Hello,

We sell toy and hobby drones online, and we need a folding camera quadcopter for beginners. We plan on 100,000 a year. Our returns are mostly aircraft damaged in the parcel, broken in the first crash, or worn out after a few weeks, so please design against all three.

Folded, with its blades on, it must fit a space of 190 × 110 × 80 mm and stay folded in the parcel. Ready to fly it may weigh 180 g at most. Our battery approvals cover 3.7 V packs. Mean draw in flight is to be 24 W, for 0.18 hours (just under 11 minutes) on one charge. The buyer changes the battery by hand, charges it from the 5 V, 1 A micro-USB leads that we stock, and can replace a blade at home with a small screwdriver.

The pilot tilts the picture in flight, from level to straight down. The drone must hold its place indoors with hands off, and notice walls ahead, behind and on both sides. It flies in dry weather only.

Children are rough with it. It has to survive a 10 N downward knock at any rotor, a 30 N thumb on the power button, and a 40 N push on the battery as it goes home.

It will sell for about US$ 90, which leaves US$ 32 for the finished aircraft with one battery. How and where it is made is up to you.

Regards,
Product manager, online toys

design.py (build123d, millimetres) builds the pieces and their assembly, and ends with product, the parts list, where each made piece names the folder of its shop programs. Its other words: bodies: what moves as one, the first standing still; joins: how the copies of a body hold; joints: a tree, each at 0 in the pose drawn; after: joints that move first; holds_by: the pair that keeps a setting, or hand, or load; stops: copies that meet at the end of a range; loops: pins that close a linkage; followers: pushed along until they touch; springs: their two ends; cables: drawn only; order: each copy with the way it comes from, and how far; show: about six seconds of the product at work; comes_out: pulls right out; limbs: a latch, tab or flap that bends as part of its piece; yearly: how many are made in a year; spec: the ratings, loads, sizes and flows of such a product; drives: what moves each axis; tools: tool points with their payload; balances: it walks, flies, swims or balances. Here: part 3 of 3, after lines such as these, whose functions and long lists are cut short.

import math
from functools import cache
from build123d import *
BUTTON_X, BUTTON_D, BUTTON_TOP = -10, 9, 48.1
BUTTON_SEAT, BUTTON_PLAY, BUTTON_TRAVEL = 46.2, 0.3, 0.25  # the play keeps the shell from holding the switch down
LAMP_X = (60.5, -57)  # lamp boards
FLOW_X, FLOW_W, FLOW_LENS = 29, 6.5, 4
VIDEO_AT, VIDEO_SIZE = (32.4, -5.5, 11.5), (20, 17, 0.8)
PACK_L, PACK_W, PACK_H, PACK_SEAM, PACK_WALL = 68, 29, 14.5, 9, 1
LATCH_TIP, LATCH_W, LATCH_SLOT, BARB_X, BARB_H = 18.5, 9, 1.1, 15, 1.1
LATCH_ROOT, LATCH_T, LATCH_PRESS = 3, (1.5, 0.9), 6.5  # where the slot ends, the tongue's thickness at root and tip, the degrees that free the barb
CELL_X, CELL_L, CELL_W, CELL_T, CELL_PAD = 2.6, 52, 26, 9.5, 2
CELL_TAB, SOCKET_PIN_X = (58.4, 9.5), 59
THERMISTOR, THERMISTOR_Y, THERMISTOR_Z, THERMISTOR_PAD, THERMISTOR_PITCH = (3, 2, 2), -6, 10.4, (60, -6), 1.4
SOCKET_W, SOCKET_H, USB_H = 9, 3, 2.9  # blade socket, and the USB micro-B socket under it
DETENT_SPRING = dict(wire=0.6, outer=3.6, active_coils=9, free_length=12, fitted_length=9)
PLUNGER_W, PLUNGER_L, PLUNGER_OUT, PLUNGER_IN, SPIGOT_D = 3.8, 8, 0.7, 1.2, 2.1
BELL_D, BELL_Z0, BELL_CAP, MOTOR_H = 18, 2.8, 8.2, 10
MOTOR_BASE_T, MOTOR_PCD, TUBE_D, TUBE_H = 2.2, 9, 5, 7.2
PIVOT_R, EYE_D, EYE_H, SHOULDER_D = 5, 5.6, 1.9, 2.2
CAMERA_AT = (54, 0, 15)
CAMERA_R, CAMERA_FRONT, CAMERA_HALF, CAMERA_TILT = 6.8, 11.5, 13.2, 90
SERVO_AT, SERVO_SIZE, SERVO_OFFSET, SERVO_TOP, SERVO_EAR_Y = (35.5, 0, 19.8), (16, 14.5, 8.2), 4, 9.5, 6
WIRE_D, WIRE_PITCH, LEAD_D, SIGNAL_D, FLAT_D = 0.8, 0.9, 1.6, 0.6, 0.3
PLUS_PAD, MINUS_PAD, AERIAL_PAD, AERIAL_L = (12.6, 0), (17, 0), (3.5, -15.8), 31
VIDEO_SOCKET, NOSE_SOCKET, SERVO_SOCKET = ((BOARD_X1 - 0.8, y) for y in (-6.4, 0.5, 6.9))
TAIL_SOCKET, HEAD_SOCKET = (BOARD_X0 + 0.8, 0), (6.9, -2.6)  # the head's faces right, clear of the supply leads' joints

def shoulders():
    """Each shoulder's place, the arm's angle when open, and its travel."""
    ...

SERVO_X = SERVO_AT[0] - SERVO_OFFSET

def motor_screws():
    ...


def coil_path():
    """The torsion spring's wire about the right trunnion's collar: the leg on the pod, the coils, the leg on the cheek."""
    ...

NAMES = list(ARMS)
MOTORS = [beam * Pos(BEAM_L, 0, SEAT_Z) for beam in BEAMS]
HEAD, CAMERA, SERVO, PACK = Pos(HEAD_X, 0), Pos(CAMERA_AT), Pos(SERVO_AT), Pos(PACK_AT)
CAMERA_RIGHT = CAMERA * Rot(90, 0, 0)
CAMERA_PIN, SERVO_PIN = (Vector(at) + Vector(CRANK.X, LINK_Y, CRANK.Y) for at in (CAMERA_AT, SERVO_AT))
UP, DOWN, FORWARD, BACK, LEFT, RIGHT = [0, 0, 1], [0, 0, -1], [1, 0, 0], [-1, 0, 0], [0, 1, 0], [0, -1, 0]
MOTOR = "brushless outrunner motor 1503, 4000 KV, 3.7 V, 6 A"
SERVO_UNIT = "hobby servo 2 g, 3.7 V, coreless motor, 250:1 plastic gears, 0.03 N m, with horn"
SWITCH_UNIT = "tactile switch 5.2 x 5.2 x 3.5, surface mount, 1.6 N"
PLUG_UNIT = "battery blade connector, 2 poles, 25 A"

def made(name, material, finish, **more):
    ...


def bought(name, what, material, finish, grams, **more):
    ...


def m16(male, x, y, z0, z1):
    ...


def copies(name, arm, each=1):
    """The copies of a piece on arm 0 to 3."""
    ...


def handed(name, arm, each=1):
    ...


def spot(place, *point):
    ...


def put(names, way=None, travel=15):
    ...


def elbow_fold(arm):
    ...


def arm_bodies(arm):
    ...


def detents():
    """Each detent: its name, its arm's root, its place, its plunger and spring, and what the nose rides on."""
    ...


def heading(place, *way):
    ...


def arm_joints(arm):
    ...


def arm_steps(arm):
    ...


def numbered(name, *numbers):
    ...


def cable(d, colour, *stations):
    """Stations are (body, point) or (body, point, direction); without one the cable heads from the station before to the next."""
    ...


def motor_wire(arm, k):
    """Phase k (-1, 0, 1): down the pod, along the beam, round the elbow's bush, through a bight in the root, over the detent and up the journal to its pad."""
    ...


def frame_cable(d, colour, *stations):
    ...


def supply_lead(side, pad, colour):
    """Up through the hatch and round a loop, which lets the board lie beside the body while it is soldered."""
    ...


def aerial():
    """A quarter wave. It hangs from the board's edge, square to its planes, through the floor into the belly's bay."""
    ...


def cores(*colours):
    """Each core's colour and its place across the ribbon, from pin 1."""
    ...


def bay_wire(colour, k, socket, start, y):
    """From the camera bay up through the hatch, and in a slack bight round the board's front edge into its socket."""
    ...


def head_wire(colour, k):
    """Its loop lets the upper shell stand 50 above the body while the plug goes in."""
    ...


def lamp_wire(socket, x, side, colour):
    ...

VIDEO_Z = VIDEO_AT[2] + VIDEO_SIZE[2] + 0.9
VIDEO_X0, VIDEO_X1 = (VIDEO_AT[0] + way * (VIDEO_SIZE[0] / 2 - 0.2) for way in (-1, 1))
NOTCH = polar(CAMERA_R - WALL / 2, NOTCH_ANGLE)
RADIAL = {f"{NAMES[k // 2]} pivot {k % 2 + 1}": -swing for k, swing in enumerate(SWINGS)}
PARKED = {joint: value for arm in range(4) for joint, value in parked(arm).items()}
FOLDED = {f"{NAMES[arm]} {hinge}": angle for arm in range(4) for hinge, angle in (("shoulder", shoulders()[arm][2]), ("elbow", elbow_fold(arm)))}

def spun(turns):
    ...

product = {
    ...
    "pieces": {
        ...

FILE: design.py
        **made("Main board", "FR4", "green board"), **made("Head board", "FR4", "green board"), **made("Lamp board", "FR4", "white board"), **made("Pack board", "FR4", "green board"),
        **bought("Motor base", MOTOR, "aluminium", "black anodised", 0.65, threads=[m16(False, p.X, p.Y, 0, MOTOR_BASE_T) for p in motor_screws()]),
        **bought("Motor stator", MOTOR, "silicon steel", "green paint", 1.75),
        **bought("Motor winding", MOTOR, "copper", "copper", 1.5),
        **bought("Motor sleeve", MOTOR, "silicone", "black rubber", 0.04),
        **bought("Motor bearing", MOTOR, "bearing steel", "bright steel", 0.14),
        **bought("Motor bell", MOTOR, "aluminium and steel", "aluminium", 2.2, threads=[m16(False, way * PIVOT_R, 0, MOTOR_H, BELL_CAP) for way in (1, -1)]),
        **bought("Motor magnets", MOTOR, "neodymium", "nickel", 1.05),
        **bought("Motor shaft", MOTOR, "hardened steel", "bright steel", 0.15),
        **bought("Blade screw", "propeller shoulder screw M1.6 x 1.8, shoulder 2.2 x 2, thread lock", "steel", "nickel", 0.14, threads=[m16(True, 0, 0, 0, BELL_CAP - MOTOR_H)]),
        **bought("Servo case", SERVO_UNIT, "ABS", "#22304a plastic", 1.9), **bought("Servo horn", SERVO_UNIT, "acetal", "white plastic", 0.1),
        **bought("Camera module", "camera module 720p with lens and flat cable", "plastic and glass", "#101014 plastic", 0.9),
        **bought("Flow camera", "optical flow camera module 480p with flat cable", "plastic and glass", "#101014 plastic", 0.4),
        **bought("Video module", "Wi-Fi video module 2.4 GHz for two cameras, 3.7 V 0.35 A", "circuit board", "green board", 2.2),
        **bought("Switch body", SWITCH_UNIT, "PA6", "bright steel", 0.06), **bought("Switch plunger", SWITCH_UNIT, "PA6", "black plastic", 0.01),
        **bought("Battery plug", PLUG_UNIT, "PA6", "black plastic", 0.25), **bought("Plug contact", PLUG_UNIT, "brass", "gold", 0.13),
        **bought("Cell", "lithium polymer pouch cell 952652, 3.7 V, 1300 mAh, 25 C", "foil pouch, lithium polymer", "silver foil", 26),
        **bought("Thermistor", "NTC thermistor bead 68 k, B 4100, on two leads", "epoxy", "black plastic", 0.03),
        **bought("Pack socket", "battery blade socket, 2 poles, 25 A, for a board", "PA6 and brass", "black plastic", 0.5),
        **{name: {"bought": "TAPPING 1.7x6", "finish": "blackened steel"} for name in ("Shell screw", "Belly screw", "Root screw")},
        **{name: {"bought": "TAPPING 1.4x5"} for name in ("Disc screw", "Head screw")},
        **{name: {"bought": "TAPPING 1.4x4"} for name in ("Board screw", "Video screw", "Camera screw")},
        "Motor screw": {"bought": "ISO7045 M1.6x4", "finish": "blackened steel"},  # with a nylon locking patch
    },
    "bodies": {
        "frame": ["Lower shell-1"],
        **{body: members for arm in range(4) for body, members in arm_bodies(arm).items()},
        "camera": ["Camera left-1", "Camera right-1", "Camera module-1", "Camera screw-1"],
        "horn": ["Servo horn-1"],
        "link": ["Tilt link-1"],
        "button": ["Power button-1", "Switch plunger-1"],  # the button only stands on the plunger, and lifts off it within its play
        "battery": ["Battery tray-1", "Battery lid-1", "Cell pad-1", "Cell-1", "Thermistor-1", "Pack board-1", "Pack socket-1"],
    },
    "joins": [
        ["Left headlight-1", "Upper shell-1", "glue"], ["Right headlight-1", "Upper shell-1", "glue"],
        ["Battery lid-1", "Battery tray-1", "glue"], ["Cell pad-1", "Battery tray-1", "glue"], ["Cell-1", "Cell pad-1", "glue"], ["Thermistor-1", "Cell-1", "glue"],
        *([*copies("Beam cover", arm), *copies("Beam", arm), "glue"] for arm in range(4)), ["Servo case-1", "Belly-1", "glue"], ["Head dome-1", "Receiver hood-1", "glue"],
        ["Receiver hood-1", "Head board-1", "glue"], ["Barometer foam-1", "Main board-1", "glue"], ["Switch body-1", "Main board-1", "solder"], ["Pack socket-1", "Pack board-1", "solder"],
    ],
    "joints": [
        *(joint for arm in range(4) for joint in arm_joints(arm)),
        *({"name": d["joint"], "type": "slide", "on": d["root"], "moves": d["body"], "at": spot(d["place"]), "axis": heading(d["place"], *DOWN), "range": [-d["out"], PLUNGER_IN]} for d in detents()),
        {"name": "tilt servo", "type": "hinge", "on": "frame", "moves": "horn", "at": spot(SERVO, 0, SERVO_TOP), "axis": LEFT, "range": [0, CAMERA_TILT]},
        {"name": "camera tilt", "type": "hinge", "on": "frame", "moves": "camera", "at": CAMERA_AT, "axis": LEFT},
        {"name": "link pin", "type": "hinge", "on": "horn", "moves": "link", "at": list(SERVO_PIN), "axis": LEFT},
        # The switch's own dome brings the button back
        {"name": "power button", "type": "slide", "on": "frame", "moves": "button", "at": [BUTTON_X, 0, BUTTON_SEAT], "axis": DOWN, "range": [-BUTTON_PLAY, BUTTON_TRAVEL], "holds_by": "hand"},
        {"name": "battery", "type": "slide", "on": "frame", "moves": "battery", "at": spot(PACK, PACK_L / 2, 0, PACK_H / 2), "axis": BACK, "range": [0, PACK_L], "comes_out": True,
         "holds_by": ["Battery tray-1", "Belly-1"], "after": {"latch": LATCH_PRESS}},
    ],
    "loops": [{"between": ["link", "camera"], "at": list(CAMERA_PIN), "axis": LEFT}],
    "followers": [{"joint": d["joint"], "between": [d["plunger"], d["cam"]], "toward": -1} for d in detents()],
    "springs": [
        *({"copy": d["spring"], "from": [d["root"], spot(d["place"], 0, 0, -DETENT_SPRING["fitted_length"])], "to": [d["body"], spot(d["place"])]} for d in detents()),
        {"copy": "Tilt spring-1", "from": ["frame", spot(CAMERA_RIGHT, coil_path()[-1] @ 1)], "to": ["camera", spot(CAMERA_RIGHT, coil_path()[0] @ 0)]},
    ],
    "limbs": [{"name": "latch", "of": "Battery tray-1", "box": [[LATCH_ROOT, -LATCH_W / 2 - 0.5, -BARB_H - 0.5], [LATCH_TIP + 0.5, LATCH_W / 2 + 0.5, LATCH_T[0] + 0.5]],
               "at": spot(PACK, LATCH_ROOT, 0, LATCH_T[0] / 2), "axis": RIGHT, "range": [0, LATCH_PRESS]}],
    "stops": [
        *({"joint": f"{NAMES[arm]} shoulder", "at": at, "between": [*handed("Arm root", arm), "Lower shell-1"]} for arm in range(4) for at in (0, shoulders()[arm][2])),
        *({"joint": f"{NAMES[arm]} elbow", "at": at, "between": [*copies("Beam", arm), *handed("Arm root", arm)]} for arm in range(4) for at in (0, elbow_fold(arm))),
        *({"joint": d["joint"], "at": at, "between": [d["plunger"], d["seat"]]} for d in detents() for at in (-d["out"], PLUNGER_IN) if at),
        {"joint": "power button", "at": -BUTTON_PLAY, "between": ["Power button-1", "Upper shell-1"]},
        {"joint": "power button", "at": BUTTON_TRAVEL, "between": ["Switch plunger-1", "Switch body-1"]},
        {"joint": "battery", "at": 0, "between": ["Battery tray-1", "Belly-1"]},
    ],
    "drives": [
        *({"joint": f"{NAMES[arm]} rotor", "by": [*copies("Motor stator", arm), *copies("Motor bell", arm)], "rated": 0.006, "peak": 0.014, "speed": 66000} for arm in range(4)),
        {"joint": "tilt servo", "by": ["Servo case-1", "Servo horn-1"], "rated": 0.015, "peak": 0.03, "speed": 90},
    ],
    "tools": [{"on": "Camera module-1", "at": spot(CAMERA, CAMERA_FRONT, 0), "payload_kg": 0}],
    "balances": True,
    # Rails: VBAT, 3.7 V from the cell through the pack board, the blade plug and two 18 AWG leads: 5 A in hover, 12 A at full throttle, 25 A while the rotors speed up;
    # VSW, 3.7 V 1 A behind the power switch's latch; 3.0 V 0.15 A from the regulator, for controller, inertial sensor, barometer and radio.
    # Each motor: its own switch on that latch, its controller and three half bridges, by three 26 AWG wires soldered to the board; sensorless, no brake.
    # Blocked, it would take 10.5 A; its controller holds it to 6 A by a shunt.
    # Tilt servo: VSW and a pulse, three-pole socket. Head: VSW and one data line, three-pole socket. Lamps: VSW through a low-side switch, two-pole sockets.
    # Video module: VSW and a serial line, four-pole socket; both cameras hang on it by flat cables.
    # The power button is the stop: with the latch open, the four drivers and all else are cut off from the cell.
    "cables": [
        *(motor_wire(arm, k) for arm in range(4) for k in (-1, 0, 1)),
        supply_lead(1, PLUS_PAD, "red"), supply_lead(-1, MINUS_PAD, "black"), aerial(),
        *(bay_wire(*core, VIDEO_SOCKET, (VIDEO_X0, -4.4, VIDEO_Z), -4.4) for core in cores("black", "red", "white", "yellow")),
        *(bay_wire(*core, SERVO_SOCKET, (SERVO_X - SERVO_SIZE[0] / 2, 0, SERVO_AT[2]), 0) for core in cores("brown", "red", "orange")),
        *(lamp_wire(socket, x, side, colour) for socket, x in zip((NOSE_SOCKET, TAIL_SOCKET), LAMP_X) for side, colour in ((1, "red"), (-1, "black"))),
        *(head_wire(*core) for core in cores("black", "red", "white")),
        frame_cable(FLAT_D, "amber", ((FLOW_X + FLOW_W / 2, 0, VIDEO_AT[2] - 1.6), FORWARD), ((FLOW_X + FLOW_W, 0, VIDEO_AT[2]), UP)),
        cable(FLAT_D, "amber", ("camera", spot(CAMERA, 4.9, 0, -3.6), BACK), ("camera", spot(CAMERA, -1, 0, -3.6), BACK), ("camera", spot(CAMERA, NOTCH.X, 0, NOTCH.Y), [-1, 0, 0]),
              ("frame", (VIDEO_X1 + 3.8, 0, CAMERA_AT[2]), UP), ("frame", (VIDEO_X1 + 3.8, 0, SERVO_AT[2]), UP), ("frame", (VIDEO_X1 + 2.6, 0, SERVO_AT[2] + 1.2), BACK), ("frame", (VIDEO_X1 + 1.4, 0, SERVO_AT[2]), DOWN),
              ("frame", (VIDEO_X1 + 1.4, 0, VIDEO_Z + 1.4), DOWN), ("frame", (VIDEO_X1, 0, VIDEO_Z), BACK)),
        *(cable(0.4, colour, ("battery", spot(PACK, CELL_X + CELL_L, side * CELL_TAB[1], PACK_SEAM - 1), FORWARD), ("battery", spot(PACK, CELL_TAB[0], side * CELL_TAB[1], PACK_SEAM - SOCKET_H), DOWN))
          for side, colour in ((1, "red"), (-1, "black"))),
        *(cable(0.3, "black", ("battery", spot(PACK, CELL_X + CELL_L + THERMISTOR[0], THERMISTOR_Y + side / 2, THERMISTOR_Z), FORWARD),
                ("battery", spot(PACK, THERMISTOR_PAD[0], THERMISTOR_PAD[1] + side * THERMISTOR_PITCH / 2, PACK_SEAM - SOCKET_H), DOWN)) for side in (1, -1)),
    ],
    "order": [
        put("Lower shell-1"),
        *(step for arm in range(4) for step in arm_steps(arm)),
        {"group": "camera", "steps": [put("Camera left-1"), put("Camera module-1", RIGHT), put("Camera right-1", RIGHT, 20), put("Camera screw-1", RIGHT, 25), put("Tilt spring-1", RIGHT)]},
        {"group": "tilt", "steps": [put("Tilt link-1"), put("@camera", RIGHT), put(["Servo case-1", "Servo horn-1"], RIGHT)]},
        {"group": "belly", "steps": [put("Belly-1"), put("Flow camera-1", UP, 25), put("Video module-1", UP, 20), put(numbered("Video screw", 1, 2), UP, 20),
                                     put(["Battery plug-1", *numbered("Plug contact", 1, 2)], UP), put("@tilt", UP, 20)]},
        # The belly's leads come up through the hatch while it is still open from above; from here on the body stands on its legs.
        put("@belly", DOWN, 30), put(numbered("Belly screw", 1, 2, 3, 4), DOWN, 30),
        put(["Light bar-1", "Tail lens-1"], UP), put(numbered("Lamp board", 1, 2), UP),
        {"group": "board", "steps": [put("Main board-1"), put(["Switch body-1", "Switch plunger-1"], UP), put("Barometer foam-1", UP)]},
        put("@board", UP), put(numbered("Board screw", 1, 2, 3, 4), UP), put("Power button-1", UP),
        {"group": "sensor", "steps": [put("Head board-1"), put("Receiver hood-1", UP), put("Head dome-1", UP)]},
        {"group": "head", "steps": [put("Head cap-1"), put("Head window-1", DOWN), put("@sensor", DOWN), put("Head base-1", DOWN), put(numbered("Head screw", 1, 2), DOWN, 20)]},
        {"group": "top", "steps": [put("Upper shell-1"), put(["Left headlight-1", "Right headlight-1"], UP), put("@head", UP), put(numbered("Head screw", 3, 4), DOWN, 25)]},
        put("@top", UP, 25), put(numbered("Shell screw", 1, 2, 3, 4), DOWN, 45),
        *(put(handed("Blade", arm, 2), UP) for arm in range(4)), put(numbered("Blade screw", *range(1, 9)), UP),
        {"group": "battery", "steps": [put("Battery tray-1"), put("Cell pad-1", UP), put("Cell-1", UP), put("Pack board-1", UP), put("Pack socket-1", UP), put("Thermistor-1", UP), put("Battery lid-1", UP)]},
        put("@battery", BACK, 75),
    ],
    "show": [
        {"light": True, "seconds": 0.3},
        {"move": {**RADIAL, **spun(1)}, "seconds": 0.8},
        {"move": {**spun(4), "tilt servo": CAMERA_TILT}, "seconds": 1.4, "steady": True},
        {"move": {**spun(6), "tilt servo": 0}, "seconds": 1, "steady": True},
        {"move": {**PARKED, **spun(6)}, "seconds": 0.6},
        {"move": FOLDED, "seconds": 1.3},
        {"move": {joint: 0 for joint in FOLDED}, "seconds": 1.1},
    ],
    "spec": {
        "grams": 160,
        "volts": 3.7, "watts": 24, "run_hours": 0.18,
        "loads": [{"on": "Beam-1", "newtons": 0.8, "way": UP, "at": spot(MOTORS[0])}, {"on": "Beam-2", "newtons": 10, "way": DOWN, "at": spot(MOTORS[1])},
                  {"on": "Power button-1", "newtons": 30, "way": DOWN, "at": [BUTTON_X, 0, BUTTON_TOP]}, {"on": "Battery tray-1", "newtons": 40, "way": FORWARD, "at": spot(PACK, 0, 0, PACK_SEAM / 2)}],
    },
}
